**Hand-over after the customer visit: ceiling-rail gait trainer**

The buyer supplies rehabilitation equipment to clinics and sends its own two-person crews to fit out the rooms. It wants a powered hoist that runs along a ceiling rail and carries part of a patient's weight, in a harness, during walking practice. It will take 500 kits a year.

- **Load:** 200 kg. ISO 10535 applies, with a proof load of 1.5 times that. A break in the lift's drive must not drop the patient.
- **Lift:** at least 1.8 m, never slower than 25 mm/s. Twenty half-metre lifts a day, 250 days a year, for eight years.
- **Route:** at least 2.5 m of straight walking, then a right-angle corner, all inside a bay of 5 by 2 m.
- **Ceiling:** a concrete slab 3.25 m above the floor, uneven by 5 mm, with M10 anchors. Apart from what is let down to the patient, nothing may hang more than 400 mm below it.
- **Walking:** patients stray up to 10° to either side of the rail and turn round. At 100 kg of support they should feel no more than 50 N of drag.
- **Therapist:** works it from the floor, and reads the carried weight to within 2 kg. The harness must go on a seated patient who can't raise the arms.
- **Supply:** 24 V, at most 290 W, IP20. The ceiling has no mains outlet. A day's lifts must need no ladder, and a patient must come down when the power fails.
- **Mass:** under 50 kg for the kit with 5 m of rail.
- **Price:** the buyer will pay about 2,400 dollars, so our factory cost should stay under 1,500.

We have the usual machine shop, sheet-metal and welding bays, sewing room and electronics bench. Suppliers nearby cast, forge, mould, extrude, form tube, wind springs, heat-treat and coat.

**Design reasoning**

**1. What the lift has to hold**

The patient, bar and harness come to about 204 kg, or 2.0 kN; the proof load is 3.0 kN. All that travels, bar and harness included, weighs about 17 kg, so with the patient the rail carries 2.13 kN. The duty is 20 × 250 × 8 = 40,000 lifts.

Support is static: the winch sets a height and a display shows the weight. A system that follows each step needs a second actuator or a spring frame, which the price doesn't allow.

**2. A flat strap, not a rope**

A 6 mm wire rope at 18 times its diameter needs a 108 mm drum. Its lever is 57 mm, so it asks 114 N m. A polyester strap, 38 × 1.3 mm and 20 kN strong, winds on a 44 mm core. With 2.6 m wound up, its lever is just under 40 mm and it asks 2.0 kN × 0.040 m = 80 N m.

The growing roll moves the strap's run-off sideways. Two rollers bring it back to the middle of the head, which decision 6 relies on.

**3. From motor to spool**

- A bought 24 V worm gearmotor gives 22.5 N m at 47 rpm. Directly on the spool it would lift only 22.5 / 0.040 = 560 N.
- A spur stage of 15 to 66 teeth gives 22.5 × 4.4 × 0.96 = 95 N m against 80.
- The spool turns at 10.7 rpm. The strap runs at 29 mm/s on the nearly empty roll and 44 mm/s on the full one.
- The two gears are also the spool's flanges, so they need no extra width. They are pressed onto hexagons and hobbed as a pair, so that they share the load.
- If one gear carries alone, its root sees 1,620 N / (10 × 1.5 mm) × 3.15 × 1.3 = 440 MPa. The flanks are the tighter limit, at an estimated 1,450 MPa, so the 42CrMo4 teeth are induction-hardened.
- Strap and tooth forces together put 1.45 kN on each 6804 spool bearing.
- The brake on the motor's tail holds 1 N m; the load asks 80 / (4.4 × 56) = 0.32 N m.

**4. If the drive breaks**

A pawl on the rear gear flies out when the spool runs away, and hooks into a ring of six undercut teeth on the side plate. This path bypasses pinion, worm and motor. I estimate that it trips at 0.8 m/s and catches the spool after the patient has dropped 75 to 157 mm.

There is no damper, so on a plain strap the stop would be hard. The strap therefore has a 100 mm pleat above its lower eye, sewn with stitches that are to tear at 4 kN, clear of the 3.0 kN proof load. The pleat lets out 200 mm; the worst drop needs 2.0 × 157 / (4 − 2.0) = 157 mm. At 4 kN the bar sees some 280 MPa, below its yield. The strap runs on through the pleat, so it still holds when that is torn, and is then replaced. Before release, drop tests with a light and a heavy patient's weight must prove the stitching.

**5. Corner and stray**

- *Corner.* On the 600 mm bend, a rigid carriage with axles 74 mm apart would hold its wheels 3.5° askew, and they would scrub. Two swivelling bogies follow the curve. Each has two load wheels on the rail's lips and two flat guide wheels between ribs.
- *Stray.* A 10° pull gives 350 N sideways. On a rigid head it would act 216 mm below the guide wheels, which take it up: 75 N m over a 34.5 mm track, or 2.2 kN. That lifts one side's wheels, which carry only 1.07 kN. So the head sways on two pins 70 mm below the guide wheels. The shift falls to about 700 N a side, and the worst wheel carries 880 N.
- *Travel.* The patient tows the trolley. A travel drive would add a motor, brake and control that the price can't bear.

**6. Weighing**

The winch pivots in a yoke 78 mm to one side of the strap and hangs from an S-beam cell 78 mm to the other, so the cell sees half the load. In line with the strap it would see 3.0 kN at proof, above its 250 kg rating. A second pin, with 1.5 mm of play, catches the winch if the cell fails.

**7. Rail**

The rail is a 6063-T6 extrusion, 62 × 88 mm, about 4 kg a metre. In steel the same section would weigh 58 kg over 5 m, more than the whole kit may. Hangers sit 810 mm apart on the straight and up to 970 mm apart round the bend. They slide along the top slot, and their bolts level them from below.

**8. Bar and harness**

- The bar is S355 tube, 40 × 30 × 3 mm. Each hook carries 981 N at 256 mm from the middle, and the risers lean inward by 15°, so the middle sees about 276 N m. At the boss holes that is some 140 MPa, or 210 at proof.
- A thrust bearing in the connector lets the patient turn.
- The vest is two panels, open under the arms and closed by two belts, so the arms stay down. Webbing runs from the risers down inside the panels and takes the load past the padding.

**9. Power, stopping and cables**

- Two 12 V, 2.9 Ah batteries ride in the head and charge through a socket in the handset, so nobody climbs. A conductor rail would need mains at the ceiling.
- Switches for upper limit, slack strap and strap end are shut in normal running, so a broken wire stops the winch in that switch's direction.
- A red cord stops the drive; held right down, it lowers without the processor. With no power at all, a 4 mm hexagon key turns the worm. One turn of the hand key lowers about 0.9 mm, so 300 mm takes some 340 turns, and its hole is 3 m above the floor. That misses the need. Before release, hand lowering must work from the floor: how the therapist reaches the drive from there, and how to get by with far fewer turns, has to be worked out. The model doesn't yet have this.
- Wires pass round the ends of the side plates, clear of gears and strap. A coiled lead follows the bar to the handset.

**Making 500 a year**

- Rail: extruded, sawn, drilled; one length stretch-bent.
- Side plates: laser-cut, then bored and drilled on the mill.
- Yoke and battery tray: laser-cut and bent.
- Shafts, wheels, rollers: turned.
- Covers: moulded in PC-ABS. The lamp and key holes are drilled in jigs, which saves slides in the moulds.
- Bar: rolled, welded, powder coated.
- Harness, strap's eye and pleat: cut and sewn.
- Bought: gearmotor, brake, load cell, bearings, batteries, switches, display, strap, buckles.

**Assembly and service**

1. Build the bogies on the bolster, and pin that into the mounting plate.
2. Press the gears on the spool shaft; add pawl and bearings.
3. Set spool, pinion, rollers, guide and switches on the battery plate. Close with the motor plate on its dowels, and screw the motor on from outside.
4. Add cell, yoke, tray and controller; then upper shell, trolley and lower covers.
5. Hang and level the rail, run the trolley in, fit the stops.
6. Pin the bar to the strap, hang the harness, proof-load.

The motor comes off without opening the frame, the strap changes with the winch shut, and the battery tray comes out with the lower cover off.

**Check against the brief**

| Target | Verdict |
|---|---|
| 200 kg | Met on torque: 95 N m against 80 |
| ISO 10535, proof load | To be tested |
| Drive break | To be tested, with the strap's pleat |
| 1.8 m of lift | Met: about 2.0 m; the pleat, below the wedge that trips the upper limit, takes 116 mm off the top |
| 25 mm/s | Met at 24 V: 29 at the slowest; to be tested on sagging batteries, and the low-battery cut-off set to suit |
| 40,000 lifts | To be tested |
| 2.5 m straight, corner | Met: 3.2 m, then 90° |
| Bay 5 × 2 m | Met: with the patient 10° astray, the turning bar sweeps about 4.7 × 1.9 m |
| Slab uneven by 5 mm, M10 anchors | Met: about 10 mm of room over the locknuts |
| 400 mm below slab | Met: under 350, swayed |
| 10° stray, turning | Stray met: 12.4° of sway. Turning stays open: the swivel is endless, but the handset's lead and the red cord wrap round the strap, and a taut cord stops the lift or lowers the patient. Both must be led clear of the turning bar |
| 50 N drag | To be tested; 2% of 1.15 kN would be 23 N |
| Worked from the floor | Met: handset |
| Weight within 2 kg | To be tested |
| Seated patient, arms down | Arms met by the open sides; getting the cuffs under seated thighs is to be tried |
| 24 V, 290 W | 24 V met; power to be tested, as lifting 200 kg should draw about 12 A, or 288 W; if it draws more, the controller must slow the full roll |
| IP20 | To be tested |
| A day's lifts, no ladder | To be tested; lifting takes about 0.85 of 2.9 Ah |
| Lowering without power | Missed with flat batteries: only slowly, and from a ladder |
| 50 kg | Met: 42 kg, estimated |
| 1,500 dollars | Not costed; parts and hours must be added up before release. Served by towed travel, gears as flanges and moulds without slides |

These weak spots stay open:

- With one gear carrying alone, the flanks have only about 7% in hand, on an estimate. A full calculation must confirm it, or the gears get wider.
- In that case, at proof load, the nearer 6803 pinion bearing takes 2.1 kN and the nearer 6804 spool bearing 2.8 kN, above their static ratings. Both need a larger size.
- The gears run open and greased; the life test must set how often they are regreased.

design.py (build123d, millimetres) builds the pieces and their assembly, and ends with product, the parts list, where each made piece names the folder of its shop programs. Its other words: bodies: what moves as one, the first standing still; joins: how the copies of a body hold; joints: a tree, each at 0 in the pose drawn; stops: copies that meet at the end of a range; couples: gears, screws, belts and cables; followers: pushed along until they touch; springs: their two ends; cables: drawn only; order: each copy with the way it comes from, and how far; show: about six seconds of the product at work; stands: false if it is held, hung or bolted down; mounted: what a wall, door or bench holds; slings: cloth or cord fast to two bodies; carries: the load of its use; yearly: how many are made in a year; spec: the ratings, loads, sizes and flows of such a product; drives: what moves each axis; tools: tool points with their payload; unit: two parts of one bought reducer or screw. Part 1 of 4:

FILE: design.py
"""Ceiling-rail gait trainer: rail, trolley, strap hoist, spreader bar and walking harness."""

import functools
import math

from build123d import *


# z = 0 is the tip of the lowest strap tail; the room's floor lies 240 lower. The strap hangs on the z axis.
# Heights inside the head count from its underside.
HEAD_Z = 2686
PAYLOAD_KG = 200

# Rail
RAIL_Z = 209
RAIL_W, RAIL_H, RAIL_WALL, RAIL_LIP, RAIL_SLOT = 62, 88, 4, 6, 21
RAIL_ROOF, RAIL_WEB, RAIL_TOP_SLOT = 57, 4, 18
RIB_Z, RIB_T, RIB_GAP = 44.5, 7, 36.5  # ribs that hold the load wheels down and steer the guide wheels
STRAIGHT_L, BEND_Y, BEND_R, BEND_TAIL = 2600, 2630, 600, 650
HANGER_PITCH = 810
JOINT_Y = BEND_Y - HANGER_PITCH
HANGER_L, HANGER_W, HANGER_T, ANCHOR_PITCH, HANGER_SCREW_PITCH = 140, 56, 8, 110, 28
ANCHOR_SLOT, ANCHOR_WASHER_T = 19, 2  # each hanger is shifted and levelled on its two bolts, then locked by their nuts
SLOT_NUT_W, SLOT_NUT_T = 50, 8
SPLICE_X, SPLICE_Z, SPLICE_D, SPLICE_L, SPLICE_PLAY = 26, 46, 5, 40, 0.1  # two dowels line the rails up at their joint
STOP_W, STOP_L, STOP_H, STOP_PLATE_T, STOP_SCREW_PITCH, STOP_INSET = 44, 44, 30, 8, 20, 50
STOP_PIN_D, STOP_PIN_L, STOP_PIN_INSET, STOP_PIN_Z = 8, 65, 23.5, 21  # through both walls, in case the clamped stop slips

# Trolley
BOGIE_PITCH, BOGIE_T, BOGIE_L, BOGIE_NECK, BOGIE_NECK_H, BOGIE_H = 74, 16, 66, 28, 23.5, 56.5
WHEEL_D, WHEEL_LIP, GUIDE_PITCH, AXLE_D, TRACK, STUD_COLLAR, STUD_D, STUD_FOOT = 34, 2.5, 35, 12, 30, 3, 10, 10
BUFFER_D, BUFFER_L = 16, 15
MOUNT_W, MOUNT_L, MOUNT_T, MOUNT_R, MOUNT_SCREWS, MOUNT_SINK, SCREW_SEAT_D, BUSH_SEAT_D = 70, 148, 22, 8, (54, 56), 6.5, 11, 21
BOLSTER_W, BOLSTER_L, BOLSTER_T, BOLSTER_GAP, MOUNT_WINDOW_W, SWAY_PIN_L = 30, 120, 18, 3, 38, 22
BUSH_D, BUSH_L, BUSH_FLANGE_D, BUSH_FLANGE_T, KINGPIN_D, KINGPIN_L, KINGPIN_THREAD_L, LOCK_DROP = 13, 7.8, 19, 2, 10, 10, 13, 7
B608, B6800, B6803, B6804, B51100 = (8, 22, 7), (10, 19, 5), (17, 26, 5), (20, 32, 7), (10, 24, 9)
PRESS, STEEL_PRESS, PLASTIC_PRESS, BEARING_FIT, WHEEL_FIT = 0.05, 0.03, 0.08, 0.01, 0.008  # the steel pins are H7/s6, and captive as well
SLIDE, END_PLAY = 0.05, 0.1

# Covers: rows of height, half width and half length
FULLNESS, WALL = 2.7, 2.8
LOWER_ROWS = [(0, 105, 159), (20, 112, 169), (42, 117, 176), (64, 120, 181), (85, 121, 183)]
UPPER_ROWS = [(95.6, 121, 183), (120, 118, 179), (145, 112, 171), (168, 103, 158), (186, 90, 142)]
BAND_H, BAND_LIP, BAND_T, BAND_STEP = 10, 5, 2, 1.8
PANEL_A, PANEL_B, PANEL_T, PANEL_SCREW_Y = 100, 154, 2.5, 145
OUTLET_R, DISH_R, DISH_H = 24, 63, 16
WINDOW_Y, WINDOW_W, WINDOW_L, WINDOW_T = -112, 65, 36, 1
CORD_AT, CORD_HOLE, LEAD_AT = (75, 58), 10.2, (72, 80)
GRIP_D, GRIP_L, GRIP_BORE, GRIP_Y, CRIMP_L = 8, 36, 3.5, 50, 12
LAMP_Y, LAMP_Z, LAMP_D, LAMP_BEZEL_D, LAMP_L, LAMP_GRIP = -24, 47, 12, 16, 14, 0.2
KEY_HOLE = 5.5  # in the band, for the hexagon key that lowers by hand
DISPLAY_HOLES, DISPLAY_Z = (53, 27), 11  # 0802 character module
UPPER_SCREWS, LOWER_SCREW_PITCH = (124, 56), 40
DRAFT = 1

# Winch frame
PLATE_Y, PLATE_T, PLATE_W, PLATE_Z0, PLATE_Z1 = 38, 8, 194, 20, 164
YOKE_T, YOKE_L, YOKE_Y, YOKE_Z0, YOKE_Z1 = 5, 180, 47, 139, 172
PIN_D, PIN_Z, PIVOT_X, SAFETY_X = 10, 151, -78, 56
CELL_X, CELL_W, CELL_T, CELL_H = -PIVOT_X, 51, 19, 64
CROSS_W, CROSS_T, CROSS_SCREW_PITCH = 24, 12, 13
CELL_Z = YOKE_Z1 - YOKE_T - CELL_H
FOOT_X, FOOT_Z = 75, 28
CROSS_BARS = [(-FOOT_X, FOOT_Z), (FOOT_X, FOOT_Z), (CELL_X, CELL_Z - CROSS_T / 2), (28, 150)]
DOWELLED_BARS, FRAME_DOWEL_D, FRAME_DOWEL_L, FRAME_DOWEL_OUT = [CROSS_BARS[0], CROSS_BARS[3]], 4, 12, 3.5
PLATE_WINDOW = (44, 100, 26, 64)  # x, z, width, height

# Lift drive
STRAP_W, STRAP_T, STRAP_UP, STRAP_DOWN = 38, 1.3, 884, 1200
MODULE, GEAR_TEETH, PINION_TEETH, GEAR_T, BACKLASH = 1.5, 66, 15, 10, 0.06  # eleven teeth to each flat of the hexagon, so the two gears line up on any flat
SPOOL_X, SPOOL_Z, CORE_D, CORE_L, HEX = -34.5, 110, 44, 41, 22
HEX_PRESS, HEX_CORNERS_D, HEX_CORNER_R, HEX_LEAD_IN = 0.04, 25, 0.6, 2  # the gears are pressed onto the flats, and clear the corners
STRAP_PIN_D, STRAP_PIN_L, STRAP_PIN_R, STRAP_POCKET_W, STRAP_POCKET_R, STRAP_SLOT_W, STRAP_SLOT_L = 8, 40, 16, 12, 11.5, 6, 39
SEAT_Y, SPACER_D, GEAR_HOLES_D, GEAR_HOLES_R = 44, 28, 16, 31
CENTRES, PINION_ANGLE, PINION_SHIFT = 61, 122, 0.5
GEAR_SHIFT = CENTRES / MODULE - (GEAR_TEETH + PINION_TEETH) / 2 - PINION_SHIFT
PINION_X = SPOOL_X + CENTRES * math.cos(math.radians(PINION_ANGLE))
PINION_Z = SPOOL_Z - CENTRES * math.sin(math.radians(PINION_ANGLE))
PINION_FACE, PINION_COLLAR, PINION_NOSE, PINION_BORE_L, PINION_SLOT_L, PINION_LEAD_IN = CORE_L + 2 * GEAR_T, 19, 51.5, 18, 5.5, 0.8
MOTOR_SHAFT_D, CROSS_PIN_D, CROSS_PIN_L, CROSS_PIN_Y, COUPLING_PLAY = 12, 5, 16, -49, 0.2  # the shaft floats in the pinion, and only its cross pin drives
MOTOR_PCD, MOTOR_BOLT_ANGLES, GEARBOX_H, PILOT_D, PILOT_L = 66, (135, 225, 345), 46, 24, 2.5
WORM_OFFSET, WORM_OUT, MOTOR_D, MOTOR_TAIL, BRAKE_D, BRAKE_L, BRAKE_PCD = 33, 36, 70, 146, 46, 20, 34
WORM_RATIO, WORM_D, WORM_END, WORM_SOCKET, WORM_WHEEL_T = 56, 10, 40, 4, 9
ROLLER_D, ROLLER_L, ROLLER_X, ROLLER_Z, ROLLER_SPACER_D = 24, 39.6, 13.4, 55, 12.5
PAWL_R, PAWL_W, PAWL_T, PAWL_ARM, PAWL_TAIL, PAWL_RAKE = 27, 16, 4, 24, 13, 8
PAWL_REST, PAWL_SWING = 13, 24  # its spring passes dead centre at half of the swing
PAWL_EYE, PAWL_SINK_D, PAWL_SHANK_D, PAWL_HOOK, ANCHOR_BEHIND, SPRING_RISE, NECK_DROP = 11, 13.2, 10, 17, 25, 5.6, 1.2
CATCH_TEETH, CATCH_TIP_R, CATCH_ROOT_R, CATCH_R, CATCH_T, CATCH_SCREW_R = 6, 40, 46, 51, 7, 45.5
CATCH_LEAD, CATCH_SCREW_ANGLE, CATCH_LAND, CATCH_RAMP = 6, 45, 7, 30  # degrees: pawl to the first tooth, its screw, the land behind that, the tooth's back

# Strap guide, limit plate and switches
GUIDE_W, GUIDE_Z, GUIDE_T, GUIDE_SCREW_PITCH, SLIT_W, SLIT_L, MOUTH_R, THROAT_R = 48, 32, 10, 16, 5, 40, 6, 2
LIMIT_T, LIMIT_TRAVEL, LIMIT_PIN_D, LIMIT_PIN_L, LIMIT_OPENING, FINGER_W = 2, 7, 5, 14, (12, 56), 9
LIMIT_PINS = [(x, y) for x in (-18, 18) for y in (-30, 30)]
LIMIT_Z = GUIDE_Z - LIMIT_TRAVEL - LIMIT_T
LIMIT_SPRING_D, LIMIT_SPRING_WIRE, SPRING_SEAT_D, PAWL_SPRING_D, PAWL_SPRING_WIRE = 6.5, 0.4, 8, 2.5, 0.3
SWITCH, SWITCH_HOLES, SWITCH_BUTTON = (28, 16, 10.3), [(-11.1, 5.15), (11.1, -5.15)], 9.1  # V3 pattern
BUTTON_H, BUTTON_TRIP, BUTTON_HELD, BUTTON_TRAVEL, UPPER_SWITCH_X = 3, 1.2, 2, 2.4, 45
FEELER_PIVOTS, FEELER_FULL = [(18, 102), (6, 136)], (4.5, 8)  # slack strap, strap end: x and z, and how far a full roll turns each
FEELER_L, FEELER_TAIL, FEELER_W, FEELER_T, FEELER_NOSE, FEELER_PIN_L, FEELER_TRIP = 34, 20, 9, 8, 3, 10, 13
FEELER_EYE, FEELER_PIVOT_HOLE = 5.2, 4.1
FEELER_HOOK, FEELER_ANCHOR, FEELER_SPRING_Y, FEELER_SPRING_D, FEELER_SPRING_WIRE = (20, 1), (46, -22), 10.5, 5, 0.5
BRACKET_T, BRACKET_X, BRACKET_SCREWS = 3, 65, [(78, 54), (78, 72)]
BRACKET_WEB = [(28, 22), (61, 22), (61, 40), (58, 44), (58, 142), (1, 142), (1, 133), (11, 120), (11, 74), (28, 68)]

# Batteries and controller
BATTERY, BATTERY_Z = (79, 56, 99), 38
FOAM, FOAM_GAP, FOAM_Z = (100, 3, 12), 2, (14, 85)  # strips behind, over and between the batteries take up their tolerances
TRAY_T, TRAY_SCREWS = 1.5, [(x, z) for x in (-90, 90) for z in (50, 74)]  # under the upper shell's rim: the tray comes out with the lower cover off
BOARD_W, BOARD_H, BOARD_T, BOARD_HOLES, STANDOFF_L = 130, 88, 1.6, (120, 76), 10
FET_PITCH, FET_W, FET_H, FET_LEADS, PAD_T = 11.5, 10, 4.4, 5.08, 0.6  # TO-263
SINK_AT, SINK_W, SINK_L, SINK_H, SINK_BASE, SINK_SCREW_PITCH = (-14, 3), 63, 32, 16, 4, 55
SOCKETS = {"battery": (-4, 36), "stop": (-46, 36), "lower": (-36, -37), "motor": (-14, -37), "brake": (-57, 20), "encoder": (-57, 4), "switches": (-57, -16),
           "lamp": (-47.5, -32.5), "cell": (44, 36), "handset": (16, -37), "display": (42, -37)}

# Connector and spreader bar
CONNECTOR_Z, CONNECTOR_D, CONNECTOR_H, CONNECTOR_BORE, EYE_DROP, EYE_PIN_D, EYE_W = 1614, 36, 46, 28, 12, 10, 22
EYE_SPOT_D, STRAP_TWIST, FOLD_Z, CONNECTOR_GROOVE = 17, 75, 1826, (6, 1.4, 1)  # the groove: height, width, depth
STRAP_STOP_T, SWIVEL_SCREW_L = 16, 20  # a wedge sewn into the top of the strap's fold lifts the limit plate
STRAP_PLEAT_L = 100  # below the wedge; its stitches tear at 4 kN and let out twice its length, to soften the catch's stop
BAR_Z, BAR_R, BAR_H, BAR_W, BAR_WALL, BAR_CORNER, BAR_END, CAP_T = 1566, 490, 40, 30, 3, 4.5, 222, 5
BAR_ANGLE, VENT_ANGLE, VENT_D = 28.5, 20, 5.5  # rolled each way; holes under the sleeve that vent the tube in welding
BOSS_D, BOSS_NECK_D, WELD_PLAY = 19, 15, 0.2
COLLAR_D, COLLAR_TOP_D, COLLAR_H = 24, 18, 10
SLEEVE_T, SLEEVE_ANGLE, SLEEVE_GAP = 3.5, 22, 78
HOOK_D, HOOK_R, HOOK_SPAN, HOOK_TOP, HOOK_KNEE, HOOK_SHOULDER, HOOK_TIP = 12, 13, 52, 1518, 1476, 1528, (212, 1585)
RISER_LEAN, LATCH_INSET, LATCH_L, LATCH_T, LATCH_BACK, LATCH_THROAT, LATCH_GAP, LATCH_EAR, LATCH_DEPTH, RIVET_HOLE = 15, 6, 54, 1, 2.5, 18, 19, 4.6, 7, 3.1
LATCH_COIL_R, LATCH_WIRE, LATCH_PITCH, LATCH_TURNS, LATCH_LEG, LATCH_FOOT_AT, LATCH_FOOT_R, LATCH_FOOT_L, RIVET_GRIP = 3.5, 1.2, 1.3, 3, 21, 13, 2.5, 7, 22

# Handset
HANDSET_AT, HANDSET_LEAN = (-92, 1490), 4
HANDSET_W, HANDSET_L, HANDSET_T, HANDSET_R, HANDSET_WALL = 48, 160, 24, 10, 2
HANDSET_SCREWS = [(x, y) for x in (-16, 16) for y in (-70, 8, 70)]
KEYS, KEY_D = [(0, y) for y in (48, 26, -10, -32)], 14
MAGNET_Y, MAGNET_D, MAGNET_T, MAGNET_PLATE_T, MAGNET_SINK = 56, 20, 3, 4, 3  # the handset's pocket hangs on the steel disc, and the magnet keeps it there

# Harness
VEST_T, VEST_Z0, VEST_Z1, BINDING_W, BINDING_T, PATCH_T = 5, 600, 1042, 10, 7, 1
VEST_FLAT, VEST_FRONT, VEST_FACET, VEST_CORNER, VEST_SIDE = 18, (200, 29), 34, (40, 61), 68
VEST_GAP = 30  # between the front and the back panel, under each arm
NECKLINE, ARMHOLE = (829, 12, 65, 78, 22), (758, 20, 55, 95, 18)  # foot z, half flat, foot radius, slope, top radius
CHEST_PATCH, PATCH_TOP, WAIST_PATCH_W = (741, 48, 36, 79, 10), 993, 186
WEB_T, BELT_W, BELT_Z, LOOP_ANGLE, LOOP_Z, LOOP_LAP, LEG_W = 1.5, 38, (624, 690), 15, 738, 22, 25
RISER_W, RISER_T, RISER_LEG, RISER_SPREAD = 35, 3, 438, 14
VEST_STRAP_TOP, VEST_STRAP_AT, VEST_STRAP_SLANT = 1130, 29, 12  # height and place across the shoulder tab of its top end
PLY, SEWN_BACK = WEB_T + 0.1, 60  # from one layer of webbing to the next; length of a box-stitched return
BUCKLE_T, BUCKLE_BAR_D, BUCKLE_BAR_Z, BELT_BARS, LEG_BARS, LOCK_BAR_D, LOCK_BAR_OUT, BELT_DROOP = 9, 3, 1.7, 66, 54, 5, 8, 6
CUFF_R, CUFF_H, CUFF_STRAP_Z, CUFF_CLOSURE, CUFF_Y = 74.5, 124, 35, 20, -12
HIP_Z, LINK_L, TAIL_L, TAIL_FOLD, TAIL_SPLAY, LEG_SWING = 552, 132, 335, 19, 4, (-5, 10)

LOW = (Align.CENTER, Align.CENTER, Align.MIN)
HIGH = (Align.CENTER, Align.CENTER, Align.MAX)
CLEAR = {3: 3.4, 4: 4.5, 5: 5.5, 6: 6.6, 8: 9, 10: 11}
PITCH = {3: 0.5, 4: 0.7, 5: 0.8, 6: 1, 8: 1.25, 10: 1.5}
CLIPS = {6: (12, 0.7), 8: (16, 1)}  # DIN 6799 groove: outside, thickness


# ---------------------------------------------------------------- shared shapes

def sin(degrees):
    return math.sin(math.radians(degrees))


def cos(degrees):
    return math.cos(math.radians(degrees))


def polar(radius, degrees):
    return radius * cos(degrees), radius * sin(degrees)


def grid(dx, dy):
    return [(x * dx / 2, y * dy / 2) for x in (-1, 1) for y in (-1, 1)]


def rims(part, axis=Axis.Z):
    """The largest circle at each end of a round piece."""
    ends = part.edges().filter_by(GeomType.CIRCLE).group_by(axis)
    return [end.sort_by(SortBy.RADIUS)[-1] for end in (ends[0], ends[-1])]


def course(steps, start=(0, 0), heading=0, out=0):
    """A line of straights (a length) and bends (radius, angle to the left), moved to its right by out."""
    way = Vector(cos(heading), sin(heading))
    at, edges = Vector(start) + way.cross(Vector(0, 0, 1)) * out, []
    for step in steps:
        if isinstance(step, tuple):
            radius, angle = step
            centre = Axis(at + Vector(0, 0, 1).cross(way) * (math.copysign(radius, angle) + out), (0, 0, 1))
            spoke = at - centre.position
            edges.append(Edge.make_three_point_arc(*(centre.position + spoke.rotate(Axis.Z, angle * f) for f in (0, 0.5, 1))))
            way = way.rotate(Axis.Z, angle)
        else:
            edges.append(Edge.make_line(at, at + way * step))
        at = edges[-1] @ 1
    return edges


def band(steps, thick, start=(0, 0), heading=0, out=0):
    """The section of a sheet or webbing whose middle follows a course."""
    left, right = (course(steps, start, heading, out + side * thick / 2) for side in (-1, 1))
    face = Face(Wire([*left, Edge.make_line(left[-1] @ 1, right[-1] @ 1), *right, Edge.make_line(right[0] @ 0, left[0] @ 0)]))
    return face if face.normal_at().Z > 0 else -face


def oblong(half_width, half_length, z=0):
    """The head's plan: between an ellipse and a rectangle."""
    swell = lambda v: math.copysign(abs(v) ** (2 / FULLNESS), round(v, 9)) * (abs(v) > 1e-9)
    points = [Vector(half_width * swell(cos(k * 11.25)), half_length * swell(sin(k * 11.25)), z) for k in range(32)]
    return Face(Wire([Edge.make_spline(points, periodic=True)]))


def tip_radius(teeth, shift):
    return MODULE * (teeth / 2 + 1 + shift)


def gear_outline(teeth, shift):
    """Involute teeth of 20 degrees with a profile shift, one of them on +x."""
    pitch_r, tip = MODULE * teeth / 2, tip_radius(teeth, shift)
    base, root = pitch_r * cos(20), tip - 2.25 * MODULE
    thick = MODULE * (math.pi / 2 + 2 * shift * sin(20) / cos(20)) - BACKLASH
    involute = lambda r: math.sqrt(max(r * r / base**2 - 1, 0)) - math.acos(min(base / r, 1))
    half = lambda r: math.degrees(thick / 2 / pitch_r + involute(pitch_r) - involute(r))
    foot = max(base, root)
    flank, edges = [foot + (tip - foot) * (k / 5) ** 2 for k in range(6)], []
    for k in range(teeth):
        at = lambda r, side, tooth=k: Vector(r, 0).rotate(Axis.Z, 360 * tooth / teeth + side * half(r))
        edges += [Edge.make_spline([at(r, side) for r in flank]) for side in (-1, 1)]
        edges += [Edge.make_line(at(root, side), at(base, side)) for side in (-1, 1) if root < base]
        edges += [Edge.make_line(at(tip, -1), at(tip, 1)), Edge.make_line(at(root, 1), at(root, -1, k + 1))]
    return Face(Wire(edges))


def tapped(d, depth):
    """A blind tapped hole below z = 0: the thread at its major diameter, then the tap drill and its point."""
    core, drilled = (d - PITCH[d]) / 2, depth + 3 * PITCH[d]
    section = Wire.make_polygon([(0, 0, 0), (d / 2, 0, 0), (d / 2, 0, -depth), (core, 0, -depth), (core, 0, -drilled), (0, 0, -drilled - core * 0.36)])
    return Solid.revolve(Face(section), 360, Axis.Z)


def countersunk(d, depth):
    """A clearance hole below z = 0, sunk for an ISO 10642 head."""
    head, bore = 1.12 * d, CLEAR[d] / 2
    section = Wire.make_polygon([(0, 0, 0), (head, 0, 0), (bore, 0, bore - head), (bore, 0, -depth), (0, 0, -depth)])
    return Solid.revolve(Face(section), 360, Axis.Z)


def peg(d, height, draft=DRAFT):
    """A moulded boss or core pin from z = 0 up, d across at its tip."""
    return Solid.make_cone(d / 2 + height * math.tan(math.radians(draft)), d / 2, height)


def clip_groove(groove, shaft_d):
    """The groove of a DIN 6799 clip, from z = 0 up."""
    width = CLIPS[groove][1] + 0.05
    return Solid.make_cylinder(shaft_d, width) - Solid.make_cylinder(groove / 2, width)


# ---------------------------------------------------------------- standard parts

def screw(kind, d, length):
    """ISO 4762 "cap", ISO 7380 "button", ISO 10642 "sunk", ISO 7045 or tapping "pan", ISO 4017 "hex", ISO 4026 "set"."""
    cap_d, pan_d = {3: 5.5, 4: 7, 5: 8.5, 6: 10, 8: 13}, {2.2: 4.2, 2.9: 5.5, 3: 5.6, 4: 8}
    with BuildPart() as part:
        Cylinder(d / 2, length, align=HIGH)
        chamfer(part.edges().sort_by(Axis.Z)[0], 0.1 * d)
        if kind == "cap":
            Cylinder(cap_d[d] / 2, d, align=LOW)
            chamfer(part.edges().sort_by(Axis.Z)[-1], 0.08 * d)
        elif kind == "button":
            Cylinder(min(1.9 * d, 14) / 2, 0.55 * d, align=LOW)
            fillet(part.edges().sort_by(Axis.Z)[-1], 0.46 * d)
        elif kind == "pan":
            Cylinder(pan_d[d] / 2, 0.8 * d, align=LOW)
            fillet(part.edges().sort_by(Axis.Z)[-1], 0.42 * d)
        elif kind == "sunk":
            Cone(d / 2, 1.12 * d, 0.62 * d, align=HIGH)
        elif kind == "hex":
            with BuildSketch():
                RegularPolygon(0.8 * d, 6, major_radius=False)
            extrude(amount=0.64 * d)
        if kind != "hex":
            with BuildSketch(part.faces().sort_by(Axis.Z)[-1]):
                if kind == "pan":
                    Rectangle(d, 0.2 * d)
                    Rectangle(0.2 * d, d)
                else:
                    RegularPolygon({"cap": 0.39, "set": 0.25}.get(kind, 0.31) * d, 6, major_radius=False)
            extrude(amount=-0.42 * d, mode=Mode.SUBTRACT)
    return part.part


def shoulder_screw(shoulder_d, length, thread_d, thread_l):
    """ISO 7379."""
    with BuildPart() as part:
        Cylinder(0.8 * shoulder_d + (shoulder_d < 8) * 0.5, 0.7 * shoulder_d, align=LOW)
        Cylinder((shoulder_d - 0.04) / 2, length, align=HIGH)
        Cylinder(thread_d / 2, length + thread_l, align=HIGH)
        chamfer(rims(part), 0.4)
        with BuildSketch(part.faces().sort_by(Axis.Z)[-1]):
            RegularPolygon(shoulder_d / 4, 6, major_radius=False)
        extrude(amount=-0.4 * shoulder_d, mode=Mode.SUBTRACT)
    return part.part


def dowel(d, length, lead_in=None):
    with BuildPart() as part:
        Cylinder(d / 2, length, align=LOW)
        chamfer(rims(part), lead_in or d / 10)
    return part.part


def neck_pin(length):
    """DIN 1469, 3 across: a spring's loop lies in its neck."""
    with BuildPart() as part:
        add(dowel(3, length))
        with BuildSketch(Plane.XZ):
            with Locations((0.75, length - NECK_DROP)):
                SlotOverall(2, 0.8, align=(Align.MIN, Align.CENTER))
        revolve(axis=Axis.Z, mode=Mode.SUBTRACT)
    return part.part


def ring(outside, bore, length):
    with BuildPart() as part:
        Cylinder(outside / 2, length, align=LOW)
        Hole(bore / 2)
    return part.part


def nut(d, flats, height):
    with BuildPart() as part:
        with BuildSketch():
            RegularPolygon(flats / 2, 6, major_radius=False)
            Circle(d / 2, mode=Mode.SUBTRACT)
        extrude(amount=height)
    return part.part


def bearing(size):
    """Inner and outer ring."""
    bore, outside, width = size
    race = bore + 0.32 * (outside - bore)
    inner, outer = ring(race, bore, width), ring(outside, race + 0.5, width)
    corners = lambda part, d: [e for e in part.edges().filter_by(GeomType.CIRCLE) if abs(e.radius - d / 2) < 0.01]
    return chamfer(corners(inner, bore), 0.3), chamfer(corners(outer, outside), 0.3)


def thrust_bearing(size):
    """Housing washer with its balls, and shaft washer."""
    bore, outside, height = size
    washer = 0.3 * height
    return ring(outside, bore + 1, height - washer), Pos(0, 0, height - washer) * ring(outside, bore, washer)


def e_clip(groove):
    outside, thick = CLIPS[groove]
    with BuildPart() as part:
        with BuildSketch():
            Circle(outside / 2)
            Circle(groove / 2, mode=Mode.SUBTRACT)
            Rectangle(outside, 0.85 * groove, align=(Align.MIN, Align.CENTER), mode=Mode.SUBTRACT)
        extrude(amount=thick)
    return part.part


def clinch_nut():
    """Self-clinching M6."""
    with BuildPart() as part:
        Cylinder(5.5, 4, align=LOW)
        Cylinder(4.35, 0.9, align=HIGH)
        Hole(3)
    return part.part


def rivet(d, grip):
    with BuildPart() as part:
        with Locations((0, 0, 0.6 * d)):
            Cylinder(0.875 * d, grip + 1.2 * d, align=HIGH)
        fillet(rims(part), 0.55 * d)
        add(Pos(0, 0, -grip) * (Solid.make_cylinder(d, grip) - Solid.make_cylinder(d / 2, grip)), mode=Mode.SUBTRACT)
    return part.part


# ---------------------------------------------------------------- rail

def rail_section():
    inner = RAIL_W - 2 * RAIL_WALL
    with BuildSketch() as section:
        with Locations((0, RAIL_H / 2)):
            RectangleRounded(RAIL_W, RAIL_H, 3)
        for z0, z1 in ((RAIL_LIP, RAIL_ROOF), (RAIL_ROOF + RAIL_WEB, RAIL_H - RAIL_LIP)):
            with Locations((0, (z0 + z1) / 2)):
                RectangleRounded(inner, z1 - z0, 1.5, mode=Mode.SUBTRACT)
        with Locations([(side * (inner + RIB_GAP) / 4, RIB_Z) for side in (-1, 1)]):
            Rectangle((inner - RIB_GAP) / 2, RIB_T)
        with Locations((-SPLICE_X, SPLICE_Z), (SPLICE_X, SPLICE_Z)):
            Circle(SPLICE_D / 2 + 2)
        Rectangle(RAIL_SLOT, 3 * RAIL_LIP, mode=Mode.SUBTRACT)
        with Locations((0, RAIL_H)):
            Rectangle(RAIL_TOP_SLOT, 3 * RAIL_LIP, mode=Mode.SUBTRACT)
        fillet([v for v in section.vertices() if abs(v.X) < RIB_GAP / 2 + 0.1], 1)
    return section.face()


STOP_PINS = [at * Pos(RAIL_W / 2, 0, STOP_PIN_Z) * Rot(0, 90, 0)
             for at in (Pos(0, STOP_PIN_INSET - STRAIGHT_L), Pos(STOP_PIN_INSET - BEND_R - BEND_TAIL, HANGER_PITCH + BEND_R) * Rot(0, 0, 90))]
SPLICES = [Pos(side * SPLICE_X, 0, SPLICE_Z) * Rot(-90, 0, 0) for side in (-1, 1)]
SPLICE_DEPTH = SPLICE_L / 2 + 1


def make_straight_rail():
    with BuildPart() as part:
        extrude(Plane.XZ * rail_section(), STRAIGHT_L, dir=(0, -1, 0))
        with Locations(STOP_PINS[0]):
            Hole(STOP_PIN_D / 2, RAIL_W)
        with Locations(SPLICES):
            Hole(SPLICE_D / 2, SPLICE_DEPTH)
    return part.part


def make_curved_rail():
    with BuildPart() as part:
        sweep(Plane.XZ * rail_section(), Wire(course([HANGER_PITCH, (BEND_R, 90), BEND_TAIL], heading=90)))
        with Locations(STOP_PINS[1]):
            Hole(STOP_PIN_D / 2, RAIL_W)
        with Locations(SPLICES):
            Hole((SPLICE_D + SPLICE_PLAY) / 2, SPLICE_DEPTH)
    return part.part


def make_rail_hanger():
    with BuildPart() as part:
        with BuildSketch():
            RectangleRounded(HANGER_L, HANGER_W, 12)
            with GridLocations(ANCHOR_PITCH, 0, 2, 1):
                SlotOverall(ANCHOR_SLOT, CLEAR[10], mode=Mode.SUBTRACT)
        extrude(amount=HANGER_T)
        with Locations([(0, side * HANGER_SCREW_PITCH / 2, HANGER_T) for side in (-1, 1)]):
            add(countersunk(8, HANGER_T), mode=Mode.SUBTRACT)
    return part.part


def make_slot_nut():
    with BuildPart() as part:
        with BuildSketch():
            RectangleRounded(SLOT_NUT_W, HANGER_W, 10)
            with GridLocations(0, HANGER_SCREW_PITCH, 1, 2):
                Circle(8 / 2, mode=Mode.SUBTRACT)
        extrude(amount=SLOT_NUT_T)
    return part.part


def make_end_stop():
    with BuildPart() as part:
        Box(STOP_W, STOP_L, STOP_H, align=LOW)
        with GridLocations(0, STOP_SCREW_PITCH, 1, 2):
            Hole(8 / 2)
    return part.part


def make_stop_plate():
    with BuildPart() as part:
        with BuildSketch():
            RectangleRounded(STOP_W, STOP_L + 4, 5)
            with GridLocations(0, STOP_SCREW_PITCH, 1, 2):
                Circle(CLEAR[8] / 2, mode=Mode.SUBTRACT)
        extrude(amount=STOP_PLATE_T)
    return part.part


# ---------------------------------------------------------------- trolley

SWAY_Z = YOKE_Z1 + BOLSTER_GAP + BOLSTER_T / 2
BOGIE_Z = SWAY_Z + BOLSTER_T / 2 - BUSH_L - BUSH_FLANGE_T + KINGPIN_L
AXLE_Z = RAIL_Z + RAIL_LIP + WHEEL_D / 2 - BOGIE_Z
JOURNAL_L = B608[2] + 2.3


def make_bogie():
    with BuildPart() as part:
        with BuildSketch(Plane.YZ) as side:
            Rectangle(BOGIE_NECK, BOGIE_H, align=(Align.CENTER, Align.MIN))
            with Locations((0, BOGIE_H)):
                Rectangle(BOGIE_L, BOGIE_H - BOGIE_NECK_H, align=(Align.CENTER, Align.MAX))
            fillet(side.vertices().group_by(Axis.Y)[1], 7)
            with Locations((0, AXLE_Z)):
                Circle(AXLE_D / 2, mode=Mode.SUBTRACT)
        extrude(amount=BOGIE_T / 2, both=True)
        with Locations([(0, side * GUIDE_PITCH / 2, BOGIE_H) for side in (-1, 1)]):
            Hole(STUD_D / 2, STUD_FOOT + 1)
        add(Rot(180, 0, 0) * tapped(8, 16), mode=Mode.SUBTRACT)
        with Locations(Pos(0, -BOGIE_NECK / 2, LOCK_DROP) * Rot(90, 0, 0)):
            Hole(4 / 2, BOGIE_NECK / 2)
        add(Pos(0, -BOGIE_L / 2, AXLE_Z) * Rot(90, 0, 0) * tapped(5, 10), mode=Mode.SUBTRACT)
    return part.part


def make_wheel_axle():
    with BuildPart() as part:
        Cylinder((AXLE_D + STEEL_PRESS) / 2, TRACK)
        chamfer(rims(part), 0.3)
        Cylinder((B608[0] + WHEEL_FIT) / 2, TRACK + 2 * JOURNAL_L)
        chamfer(rims(part), 0.4)
        for turn in (0, 180):
            add(Rot(turn, 0, 0) * Pos(0, 0, TRACK / 2 + B608[2]) * clip_groove(6, B608[0]), mode=Mode.SUBTRACT)
    return part.part


def make_guide_stud():
    with BuildPart() as part:
        Cylinder(AXLE_D / 2, STUD_COLLAR, align=LOW)
        Cylinder((STUD_D + STEEL_PRESS) / 2, STUD_FOOT, align=HIGH)
        Cylinder((B608[0] + WHEEL_FIT) / 2, STUD_COLLAR + JOURNAL_L, align=LOW)
        chamfer(rims(part), 0.4)
        add(Pos(0, 0, STUD_COLLAR + B608[2]) * clip_groove(6, B608[0]), mode=Mode.SUBTRACT)
    return part.part


def make_wheel():
    """Its lip is captive between the bearing and the bogie."""
    with BuildPart() as part:
        with Locations((0, 0, -WHEEL_LIP)):
            Cylinder(WHEEL_D / 2, B608[2] + WHEEL_LIP, align=LOW)
        chamfer(rims(part), 0.5)
        Cylinder((B608[1] - PLASTIC_PRESS) / 2, B608[2], align=LOW, mode=Mode.SUBTRACT)
        chamfer(part.edges().group_by(Axis.Z)[-1].sort_by(SortBy.RADIUS)[0], 0.4)
        Hole(9)
    return part.part


def make_buffer():
    with BuildPart() as part:
        Cylinder(BUFFER_D / 2, BUFFER_L, align=LOW)
        fillet(rims(part)[1], 2)
        Cylinder(5 / 2, 8, align=HIGH)
    return part.part


def make_bolster():
    """Hangs under both bogies. The head sways about its length and lines up with the strap, so a side pull levers neither the wheels nor the load cell."""
    with BuildPart() as part:
        Box(BOLSTER_W, BOLSTER_L, BOLSTER_T)
        with Locations((-Plane.XY).offset(BOLSTER_T / 2)), GridLocations(0, BOGIE_PITCH, 1, 2):
            CounterBoreHole(BUSH_D / 2, BUSH_SEAT_D / 2, BOLSTER_T - BUSH_L)
        with Locations([Rot(turn, 0, 0) * Pos(0, 0, BOLSTER_L / 2) for turn in (90, -90)]):
            Hole(BUSH_D / 2, BUSH_L + 1.2)
    return part.part


SWAY_PIN_HOLE = KINGPIN_D - 0.02


def make_mounting_plate():
    """A frame round the bolster, with a sway pin pressed into each end; the upper shell's rim stands behind the pins."""
    with BuildPart() as part:
        with BuildSketch():
            RectangleRounded(MOUNT_W, MOUNT_L, MOUNT_R)
            RectangleRounded(MOUNT_WINDOW_W, BOLSTER_L + 2 * BUSH_FLANGE_T + 4 * END_PLAY, 5, mode=Mode.SUBTRACT)
        extrude(amount=MOUNT_T)
        with Locations(Plane.XY.offset(MOUNT_T)), Locations(grid(*MOUNT_SCREWS)):
            CounterBoreHole(CLEAR[6] / 2, SCREW_SEAT_D / 2, MOUNT_SINK)
        with Locations(Plane.XZ), Locations((0, SWAY_Z - YOKE_Z1)):
            Hole(SWAY_PIN_HOLE / 2)
    return part.part


def make_swivel_bush():
    """For the bogies' kingpins, the sway pins and the bar's swivel alike."""
    with BuildPart() as part:
        Cylinder(BUSH_FLANGE_D / 2, BUSH_FLANGE_T, align=HIGH)
        Cylinder((BUSH_D + PRESS) / 2, BUSH_L, align=LOW)
        chamfer(rims(part)[1], 0.4)
        Hole((KINGPIN_D + PRESS) / 2)  # the press fit closes it again
    return part.part


# ---------------------------------------------------------------- winch frame

OUTER_Y = PLATE_Y + PLATE_T
CROSS_SCREWS = [(x + side * CROSS_SCREW_PITCH / 2, z) for x, z in CROSS_BARS for side in (-1, 1)]
GUIDE_SCREWS = [(side * GUIDE_SCREW_PITCH / 2, GUIDE_Z + GUIDE_T / 2) for side in (-1, 1)]
MOTOR_BOSSES = [(MOTOR_PCD / 2 * cos(a), MOTOR_PCD / 2 * sin(a)) for a in MOTOR_BOLT_ANGLES]
MOTOR_SCREWS = [(PINION_X + x, PINION_Z + z) for x, z in MOTOR_BOSSES]
CATCH_ANGLES = range(0, 360, 360 // CATCH_TEETH)
CATCH_HOLES = [polar(CATCH_SCREW_R, CATCH_SCREW_ANGLE + a) for a in CATCH_ANGLES]
CATCH_SCREWS = [(SPOOL_X + x, SPOOL_Z - y) for x, y in CATCH_HOLES]
ROLLERS = [(side * ROLLER_X, ROLLER_Z) for side in (-1, 1)]
SEATS = [((SPOOL_X, SPOOL_Z), B6804[1], SEAT_Y - PLATE_Y), ((PINION_X, PINION_Z), B6803[1], B6803[2])]
FRAME_DOWEL_HOLE = FRAME_DOWEL_D + 0.02


def side_plate():
    """The front plate's blank: x and y as the head's x and z, the inner face at z = 0, the outer one above it."""
    with BuildPart() as part:
        with BuildSketch():
            with Locations((0, (PLATE_Z0 + PLATE_Z1) / 2)):
                RectangleRounded(PLATE_W, PLATE_Z1 - PLATE_Z0, 12)
            with Locations(PLATE_WINDOW[:2]):
                RectangleRounded(*PLATE_WINDOW[2:], 8, mode=Mode.SUBTRACT)
        extrude(amount=PLATE_T)
        for at, d, depth in SEATS:
            with Locations(Pos(at) * Rot(180, 0, 0)):
                CounterBoreHole(d / 2 - 2, (d + BEARING_FIT) / 2, depth)  # H7: the outer ring slides in
                Cone(d / 2 - 0.1, d / 2 + 0.4, 0.5, align=HIGH, mode=Mode.SUBTRACT)
        with Locations(DOWELLED_BARS):
            Hole(FRAME_DOWEL_HOLE / 2, FRAME_DOWEL_OUT + 1)
        with Locations((PIVOT_X, PIN_Z)):
            Hole(PIN_D / 2)
        with Locations((SAFETY_X, PIN_Z)):
            Hole(PIN_D / 2 + 1.5)
        for d, places in ((5, CROSS_SCREWS + ROLLERS), (4, GUIDE_SCREWS)):
            with Locations([(x, z, PLATE_T) for x, z in places]):
                add(countersunk(d, PLATE_T), mode=Mode.SUBTRACT)
    return part.part


def make_motor_plate():
    with BuildPart() as part:
        add(side_plate())
        with Locations((PINION_X, PINION_Z)):
            Hole(PILOT_D / 2)
        with Locations(MOTOR_SCREWS):
            Hole(5 / 2)
    return part.part


def make_battery_plate():
    with BuildPart() as part:
        add(mirror(side_plate(), Plane.XY, mode=Mode.PRIVATE))
        with Locations(TRAY_SCREWS):
            Hole(4 / 2)
        for d, places in ((3, BRACKET_SCREWS), (6, CATCH_SCREWS)):
            with Locations([Pos(x, z, -PLATE_T) * Rot(180, 0, 0) for x, z in places]):
                add(countersunk(d, PLATE_T), mode=Mode.SUBTRACT)
    return part.part


def make_cross_bar():
    with BuildPart() as part:
        Box(CROSS_W, 2 * PLATE_Y, CROSS_T)
        Hole(CLEAR[8] / 2)
        with GridLocations(0, LOWER_SCREW_PITCH, 1, 2):
            Hole(4 / 2)
        with Locations([Pos(x, y) * Rot(-math.copysign(90, y), 0, 0) for x, y in grid(CROSS_SCREW_PITCH, 2 * PLATE_Y)]):
            add(tapped(5, 10), mode=Mode.SUBTRACT)
        with Locations([Rot(turn, 0, 0) * Pos(0, 0, PLATE_Y) for turn in (90, -90)]):
            Hole(FRAME_DOWEL_D / 2, FRAME_DOWEL_L - FRAME_DOWEL_OUT + 0.5)
    return part.part


def make_yoke():
    """The winch pivots in it on one side, and hangs from the load cell on the other."""
    bend = 1.5 * YOKE_T
    leg = YOKE_Z1 - YOKE_Z0 - 2 * YOKE_T
    with BuildPart() as part:
        extrude(Plane.YZ * band([leg, (bend, -90), 2 * (YOKE_Y - YOKE_T), (bend, -90), leg], YOKE_T, (-YOKE_Y - YOKE_T / 2, YOKE_Z0 - YOKE_Z1), 90), YOKE_L / 2, both=True)
        with Locations(grid(*MOUNT_SCREWS)):
            Hole(8.7 / 2)
        with Locations(grid(*UPPER_SCREWS)):
            Hole(4 / 2)
        with Locations((CELL_X, 0)):
            Hole(CLEAR[8] / 2)
        with BuildSketch():
            SlotOverall(96, 28)
        extrude(amount=-YOKE_T, mode=Mode.SUBTRACT)
        with Locations(Plane.XZ), Locations([(x, PIN_Z - YOKE_Z1) for x in (PIVOT_X, SAFETY_X)]):
            Hole(PIN_D / 2)
    return part.part


YOKE_PIN_GRIP = 2 * (YOKE_Y + YOKE_T) + 0.4


def make_yoke_pin():
    with BuildPart() as part:
        Cylinder((PIN_D - SLIDE) / 2, YOKE_PIN_GRIP + 6)
        chamfer(rims(part), 0.6)
        for turn in (0, 180):
            add(Rot(turn, 0, 0) * Pos(0, 0, YOKE_PIN_GRIP / 2) * clip_groove(8, PIN_D), mode=Mode.SUBTRACT)
    return part.part


def make_load_cell():
    with BuildPart() as part:
        with BuildSketch(Plane.YZ):
            with Locations((0, CELL_H / 2)):
                Rectangle(CELL_W, CELL_H - 2)
                Rectangle(CELL_T, CELL_H)
                with Locations((10, 13), (-10, -13)):
                    SlotOverall(CELL_W, 4, mode=Mode.SUBTRACT)
        extrude(amount=CELL_T / 2, both=True)
        with Locations((0, 0, CELL_H), Rot(180, 0, 0)):
            Hole(8 / 2, 15)
    return part.part


# ---------------------------------------------------------------- lift drive (round pieces: z along the head's y)

GEAR_FACE = CORE_L / 2 + GEAR_T
GEAR_HOLES = [(GEAR_HOLES_R * cos(a), GEAR_HOLES_R * sin(a)) for a in (165, 225, 285)]
PAWL_AT = Pos(PAWL_R, 0) * Rot(0, 0, PAWL_REST)
PAWL_STOPS = [tuple((PAWL_AT * Rot(0, 0, -swing) * Pos(-PAWL_W / 2 - 2, y)).position)[:2] for swing, y in ((0, PAWL_HOOK), (PAWL_SWING, 2 - PAWL_TAIL))]
SPRING_ANCHOR = tuple((PAWL_AT * Rot(0, 0, -PAWL_SWING / 2) * Pos(0, -ANCHOR_BEHIND)).position)[:2]
PAWL_Z = GEAR_FACE + 0.2
PINION_TURN = PINION_ANGLE + 180 + 180 / PINION_TEETH - (-PINION_ANGLE % (360 / GEAR_TEETH)) * GEAR_TEETH / PINION_TEETH
PINION_BORE, PINION_SLOT_W = MOTOR_SHAFT_D + COUPLING_PLAY, CROSS_PIN_D + COUPLING_PLAY


def spool_shaft_blank():
    with BuildPart() as part:
        Cylinder(CORE_D / 2, CORE_L)
        Cylinder(HEX_CORNERS_D / 2, 2 * GEAR_FACE - 0.4)
        chamfer(rims(part), HEX_LEAD_IN)
        Cylinder((B6804[0] + BEARING_FIT) / 2, 2 * SEAT_Y)
        chamfer(rims(part), 0.6)
    return part.part


def make_spool_shaft():
    """The strap's flat eye is pushed through the core and takes a loose pin, so it is changed with the winch shut."""
    with BuildPart() as part:
        add(spool_shaft_blank())
        with BuildSketch(Plane.XY.offset(CORE_L / 2), Plane.XY.offset(-GEAR_FACE)):
            Circle(CORE_D / 2)
            RegularPolygon((HEX + HEX_PRESS) / 2, 6, major_radius=False, rotation=30, mode=Mode.SUBTRACT)
        extrude(amount=GEAR_T, mode=Mode.SUBTRACT)
        with Locations((-STRAP_POCKET_R, 0)):
            Box(CORE_D, STRAP_POCKET_W, CORE_L, align=(Align.MAX, Align.CENTER, Align.CENTER), mode=Mode.SUBTRACT)
        with BuildSketch(Plane.YZ):
            SlotOverall(STRAP_SLOT_L, STRAP_SLOT_W, rotation=90)
        extrude(amount=CORE_D, both=True, mode=Mode.SUBTRACT)
    return part.part


def make_spool_gear():
    with BuildPart() as part:
        extrude(gear_outline(GEAR_TEETH, GEAR_SHIFT), GEAR_T, dir=(0, 0, 1))
        with BuildSketch() as bore:
            RegularPolygon(HEX / 2, 6, major_radius=False, rotation=30)
            fillet(bore.vertices(), HEX_CORNER_R)
        extrude(amount=GEAR_T, mode=Mode.SUBTRACT)
        with Locations((PAWL_R, 0)):
            Hole(PAWL_SHANK_D / 2)
        with Locations(*PAWL_STOPS):
            Hole(4 / 2)
        with Locations(SPRING_ANCHOR):
            Hole(3 / 2)
        with Locations(GEAR_HOLES):
            Hole(GEAR_HOLES_D / 2)
    return part.part


def make_gear_spacer():
    length = SEAT_Y - B6804[2] - GEAR_FACE - END_PLAY
    with BuildPart() as part:
        Cylinder(SPACER_D / 2, length - 1, align=LOW)
        chamfer(rims(part)[1], 0.5)
        Cylinder(11.75, length, align=LOW)
        Hole(B6804[0] / 2 + 0.1)
    return part.part


def pinion_blank(over_teeth, to_grind=0):
    with BuildPart() as part:
        with Locations((0, 0, -PINION_NOSE)):
            Cylinder((B6803[0] + BEARING_FIT) / 2 + to_grind, PINION_NOSE + PLATE_Y + B6803[2], align=LOW)
        chamfer(rims(part), 0.5)
        Cylinder(PINION_COLLAR / 2, 2 * (PLATE_Y - END_PLAY))
        Cylinder(over_teeth / 2, PINION_FACE)
        with Locations(Pos(0, 0, -PINION_NOSE) * Rot(180, 0, 0)):
            CounterSinkHole(PINION_BORE / 2, PINION_BORE / 2 + PINION_LEAD_IN, PINION_BORE_L, 90)
    return part.part


def make_pinion():
    with BuildPart() as part:
        add(pinion_blank(PINION_COLLAR))
        extrude(gear_outline(PINION_TEETH, PINION_SHIFT), PINION_FACE / 2, both=True)
        with Locations((0, 0, -PINION_NOSE)):
            Box(PINION_COLLAR, PINION_SLOT_W, PINION_SLOT_L, align=LOW, mode=Mode.SUBTRACT)
        with BuildSketch(Plane.YZ):
            with Locations((0, -PINION_NOSE)):
                RegularPolygon(PINION_SLOT_W / 2 + PINION_LEAD_IN, 4)
        extrude(amount=PINION_COLLAR, both=True, mode=Mode.SUBTRACT)
    return part.part


def make_pawl():
    """Flies out if the spool runs away, and its spring, once past centre, keeps it out. Its raked tip hooks into the catch; winding up pushes it home."""
    half = PAWL_W / 2
    with BuildPart() as part:
        with BuildSketch() as outline:
            Polygon((half, PAWL_ARM), (-half, PAWL_ARM - PAWL_W * sin(PAWL_RAKE) / cos(PAWL_RAKE)), (-half, -PAWL_TAIL), (0, -PAWL_TAIL), (half, half - PAWL_TAIL), align=None)
            fillet(outline.vertices(), 0.8)
            with Locations((0, PAWL_HOOK)):
                Circle(3 / 2, mode=Mode.SUBTRACT)
        extrude(amount=PAWL_T)
        with Locations((0, 0, PAWL_T)):
            CounterSinkHole(PAWL_EYE / 2, PAWL_SINK_D / 2, counter_sink_angle=90)
    return part.part


def make_pawl_pivot():
    """Its head lies sunk in the pawl, so that the spring passes over it."""
    shank, journal, head, top = (PAWL_SHANK_D + STEEL_PRESS) / 2, (PAWL_EYE - SLIDE) / 2, PAWL_SINK_D / 2 - 0.4, PAWL_T + 0.3
    with BuildPart() as part:
        with BuildSketch(Plane.XZ):
            Polygon((0, 1 - GEAR_T), (shank, 1 - GEAR_T), (shank, 0), (journal, 0), (journal, PAWL_T - head + journal), (head, PAWL_T), (head, top), (0, top), align=None)
        revolve(axis=Axis.Z)
        chamfer(rims(part)[0], 0.4)
    return part.part

def make_catch():
    """A ring of undercut teeth about the spool's axis, each with a screw in line with the blow. The pinion's bearing passes its scallop."""
    face = PAWL_AT * Rot(0, 0, -PAWL_SWING) * Pos(PAWL_W / 2, PAWL_ARM) * Rot(0, 0, PAWL_RAKE)
    corner, way = (v.rotate(Axis.Z, CATCH_LEAD) for v in (face.position, face.x_axis.direction))
    on_face = lambda r: corner + way * (math.sqrt(r * r - corner.cross(way).length ** 2) - corner.dot(way))
    heel = CATCH_SCREW_ANGLE + CATCH_LAND
    tooth = [on_face(CATCH_ROOT_R), on_face(CATCH_TIP_R), Vector(polar(CATCH_TIP_R, heel)), Vector(polar(CATCH_ROOT_R, heel + CATCH_RAMP))]
    with BuildPart() as part:
        with BuildSketch() as outline:
            Circle(CATCH_R)
            Polygon(*(point.rotate(Axis.Z, a) for a in CATCH_ANGLES for point in tooth), align=None, mode=Mode.SUBTRACT)
            fillet([v for v in outline.vertices() if Vector(v).length < CATCH_R - 1], 0.6)
            with Locations(polar(CENTRES, PINION_ANGLE)):
                Circle(B6803[1] / 2 + 0.5, mode=Mode.SUBTRACT)
            with Locations(CATCH_HOLES):
                Circle(6 / 2, mode=Mode.SUBTRACT)
        extrude(amount=CATCH_T)
    return part.part


SPRING_ENDS = [(PAWL_AT * Pos(0, PAWL_HOOK, PAWL_Z + SPRING_RISE)).position, Vector(*SPRING_ANCHOR, PAWL_Z + SPRING_RISE)]
PAWL_SPRING_L = (SPRING_ENDS[1] - SPRING_ENDS[0]).length - 3
LIMIT_SPRING_L = LIMIT_PIN_L - LIMIT_T


def make_pawl_spring():
    return ring(PAWL_SPRING_D, PAWL_SPRING_D - 2 * PAWL_SPRING_WIRE, PAWL_SPRING_L)


def make_limit_spring():
    return ring(LIMIT_SPRING_D, LIMIT_SPRING_D - 2 * LIMIT_SPRING_WIRE, LIMIT_SPRING_L)


def make_roller():
    with BuildPart() as part:
        Cylinder(ROLLER_D / 2, ROLLER_L)
        chamfer(rims(part), 0.5)
        with Locations([Rot(turn, 0, 0) * Pos(0, 0, ROLLER_L / 2) for turn in (0, 180)]):
            CounterBoreHole(8, (B6800[1] - PLASTIC_PRESS) / 2, B6800[2])
    return part.part


def make_roller_axle():
    with BuildPart() as part:
        Cylinder((B6800[0] - BEARING_FIT) / 2, 2 * PLATE_Y)
        chamfer(rims(part), 0.4)
        with Locations([Rot(turn, 0, 0) * Pos(0, 0, PLATE_Y) for turn in (0, 180)]):
            add(tapped(5, 10), mode=Mode.SUBTRACT)
    return part.part


def make_roller_spacer():
    return ring(ROLLER_SPACER_D, B6800[0] + 0.2, PLATE_Y - ROLLER_L / 2 - END_PLAY)


def make_roller_sleeve():
    return ring(ROLLER_SPACER_D, B6800[0] + 0.2, ROLLER_L - 2 * B6800[2])


WORM = Pos(0, WORM_OFFSET, WORM_OUT) * Rot(0, -90, 0)
WORM_WHEEL_R = WORM_OFFSET - WORM_D / 2 - 0.5


def make_gear_motor():
    """Its z runs out from the motor plate along the output shaft. A spigot centres it, and three screws through the gearbox hold it from outside."""
    with BuildPart() as part:
        with Locations((0, 0, 6)):
            Cylinder(36, GEARBOX_H - 6, align=LOW)
        fillet(rims(part), 3)
        with Locations((0, 0, -PILOT_L)):
            Cylinder((PILOT_D - SLIDE / 2) / 2, GEARBOX_H, align=LOW)
        chamfer(rims(part)[0], 0.5)
        Cylinder(16, GEARBOX_H + 2, align=LOW)
        with Locations(MOTOR_BOSSES):
            Cylinder(5.5, GEARBOX_H, align=LOW)
        with BuildSketch(Plane(origin=(0, WORM_OFFSET, WORM_OUT), x_dir=(1, 0, 0), z_dir=(0, 0, 1))):
            Polygon((-28, 0), (MOTOR_TAIL, 0), (MOTOR_TAIL, 24), (MOTOR_TAIL - 14, 25), (MOTOR_TAIL - 22, MOTOR_D / 2), (42, MOTOR_D / 2), (30, 15), (-28, 13), align=None)
        revolve(axis=WORM.z_axis)
        Hole(B6803[0] / 2 + 1, 6)
        Hole(MOTOR_SHAFT_D / 2 + SLIDE, GEARBOX_H)
        with Locations(Pos(0, 0, -CROSS_PIN_Y - OUTER_Y) * Rot(0, 0, -PINION_TURN) * Rot(0, 90, 0)):
            Hole(CLEAR[CROSS_PIN_D] / 2, PILOT_D)
        with Locations((0, 0, WORM_OUT)):
            Hole(WORM_WHEEL_R + 1, WORM_WHEEL_T / 2 + END_PLAY)
        with Locations(WORM):
            Hole((WORM_D + SLIDE) / 2, WORM_END + END_PLAY)
        with Locations([(x, y, GEARBOX_H + 6) for x, y in MOTOR_BOSSES]):
            CounterBoreHole(CLEAR[5] / 2, 4.75, 6)
        with Locations([Pos(MOTOR_TAIL, WORM_OFFSET + side * BRAKE_PCD / 2, WORM_OUT) * Rot(0, 90, 0) for side in (-1, 1)]):
            Hole(3 / 2, 8)
    return part.part


def make_worm_shaft():
    """The motor's shaft. A hexagon key in its free end winds the patient down against the brake's 1 N m, so the load can't run away. Its thread is left out"""
    with BuildPart() as part:
        Cylinder(WORM_D / 2, 2 * WORM_END)
        with BuildSketch(Plane.XY.offset(WORM_END)):
            RegularPolygon(WORM_SOCKET / 2, 6, major_radius=False)
        extrude(amount=-8, mode=Mode.SUBTRACT)
        chamfer(part.edges().group_by(Axis.Z)[-1], 0.5)
    return part.part


def make_motor_shaft():
    with BuildPart() as part:
        with Locations((0, 0, END_PLAY - OUTER_Y - GEARBOX_H)):
            Cylinder((MOTOR_SHAFT_D - SLIDE / 2) / 2, GEARBOX_H + 10, align=LOW)
        chamfer(rims(part)[1], 0.5)
        with Locations((0, 0, -OUTER_Y - WORM_OUT)):
            Cylinder(WORM_WHEEL_R, WORM_WHEEL_T)
        with Locations(Plane.YZ), Locations((0, CROSS_PIN_Y)):
            Hole(CROSS_PIN_D / 2)
    return part.part


def make_brake():
    with BuildPart() as part:
        Cylinder(BRAKE_D / 2, BRAKE_L, align=LOW)
        chamfer(rims(part)[1], 1)
        add(Pos(0, 0, 4) * ring(BRAKE_D + 2, BRAKE_D - 4, 2), mode=Mode.SUBTRACT)
        with GridLocations(0, BRAKE_PCD, 1, 2):
            Hole(CLEAR[3] / 2)
    return part.part


def make_strap_roll():
    """The turns of the lift strap that lie on the spool, and the sewn eye on the strap pin."""
    with BuildPart() as part:
        with BuildSketch():
            Circle(-SPOOL_X - STRAP_T / 2)
            Circle(CORE_D / 2, mode=Mode.SUBTRACT)
            with Locations((-STRAP_PIN_R, 0)):
                Rectangle(CORE_D / 2 + STRAP_PIN_R + 1, 2 * STRAP_T, align=(Align.MIN, Align.CENTER))
                Circle(STRAP_PIN_D / 2 + STRAP_T)
                Circle(STRAP_PIN_D / 2, mode=Mode.SUBTRACT)
        extrude(amount=STRAP_W / 2, both=True)
    return part.part


EYE_Z = CONNECTOR_Z + CONNECTOR_H - EYE_DROP


def make_lift_strap():
    """The paid-out length, from its last half turn on the roll down to the pleat and the sewn eye, which is folded narrower; z = 0 at the eye."""
    outlet, fold = HEAD_Z + DISH_H - EYE_Z, FOLD_Z - EYE_Z
    pleat = fold - 24 - STRAP_PLEAT_L
    with BuildPart() as part:
        with Locations((0, 0, outlet)):
            Box(STRAP_T, STRAP_W, SPOOL_Z - DISH_H, align=LOW)
        extrude(Plane.XZ * band([(-SPOOL_X, 180)], STRAP_T, (0, HEAD_Z + SPOOL_Z - EYE_Z), 90), STRAP_W / 2, both=True)
        add(Solid.extrude_linear_with_rotation(Face.make_rect(STRAP_T, STRAP_W, Plane.XY.offset(outlet)), (0, 0, outlet), (0, 0, fold - outlet), -STRAP_TWIST))
        with BuildSketch(Plane.YZ.rotated((0, 0, STRAP_TWIST))):
            Polygon((-EYE_W / 2, 0), (EYE_W / 2, 0), (EYE_W / 2, EYE_DROP + 2), (STRAP_W / 2, pleat), (STRAP_W / 2, fold),
                    (-STRAP_W / 2, fold), (-STRAP_W / 2, pleat), (-EYE_W / 2, EYE_DROP + 2), align=None)
        extrude(amount=2 * STRAP_T, both=True)
        with Locations(Rot(0, 0, STRAP_TWIST) * Rot(90, 0, 0)):
            Cylinder(EYE_PIN_D / 2 + STRAP_T, EYE_W)
            Hole(EYE_PIN_D / 2)
        with BuildSketch(Plane.XZ.rotated((0, 0, STRAP_TWIST))) as stop:
            Polygon((STRAP_STOP_T / 2, fold), (-STRAP_STOP_T / 2, fold), (-STRAP_STOP_T / 2, fold - 4), (-STRAP_T, fold - 24), (STRAP_T, fold - 24), (STRAP_STOP_T / 2, fold - 4), align=None)
            fillet(stop.vertices().group_by(Axis.Y)[-1], STRAP_T)
        extrude(amount=STRAP_W / 2 - 3, both=True)
    return part.part


# ---------------------------------------------------------------- strap guide, limit plate, switches

def make_strap_guide():
    """A mouth that is rounded all round takes a slanting strap, and tows the trolley."""
    with BuildPart() as part:
        Box(GUIDE_W, 2 * PLATE_Y, GUIDE_T, align=LOW)
        with BuildSketch():
            SlotOverall(SLIT_L, SLIT_W, rotation=90)
        extrude(amount=GUIDE_T, mode=Mode.SUBTRACT)
        for end, radius in ((0, MOUTH_R), (-1, THROAT_R)):
            fillet(part.faces().sort_by(Axis.Z)[end].inner_wires()[0].edges(), radius)
        with Locations([Pos(at) * Rot(180, 0, 0) for at in LIMIT_PINS]):
            CounterBoreHole(4 / 2, SPRING_SEAT_D / 2, LIMIT_Z + LIMIT_PIN_L - GUIDE_Z)
        with Locations([Pos(x, y, GUIDE_T / 2) * Rot(-math.copysign(90, y), 0, 0) for x, y in grid(GUIDE_SCREW_PITCH, 2 * PLATE_Y)]):
            add(tapped(4, 10), mode=Mode.SUBTRACT)
    return part.part


BUTTON_TIP = SWITCH[1] / 2 + BUTTON_H


def make_limit_plate():
    """The strap runs clear through its opening, and only the sewn-in wedge lifts it. Its finger holds the upper switch shut, and lets go after 1 mm of its travel."""
    bend, rise = 1.5 * LIMIT_T, GUIDE_Z + BUTTON_TIP - BUTTON_HELD - LIMIT_Z
    with BuildPart() as part:
        with BuildSketch():
            RectangleRounded(GUIDE_W, 2 * PLATE_Y - 4, 4)
            RectangleRounded(*LIMIT_OPENING, 3, mode=Mode.SUBTRACT)
            with Locations(LIMIT_PINS):
                Circle(LIMIT_PIN_D / 2 + 0.25, mode=Mode.SUBTRACT)
        extrude(amount=LIMIT_T)
        extrude(Plane.XZ * band([1.5, (bend, 90), rise - 2 * bend, (bend, -90), 8], LIMIT_T, (GUIDE_W / 2, LIMIT_T / 2)), FINGER_W / 2, both=True)
    return part.part


def make_limit_switch():
    """V3 microswitch: the button faces +y."""
    with BuildPart() as part:
        with BuildSketch():
            RectangleRounded(*SWITCH[:2], 2.5)
            with Locations(SWITCH_HOLES):
                Circle(3.1 / 2, mode=Mode.SUBTRACT)
        extrude(amount=SWITCH[2] / 2, both=True)
        with Locations(Pos(SWITCH_BUTTON, SWITCH[1] / 2) * Rot(-90, 0, 0)):
            Hole(1.55, 2 * BUTTON_H)
    return part.part
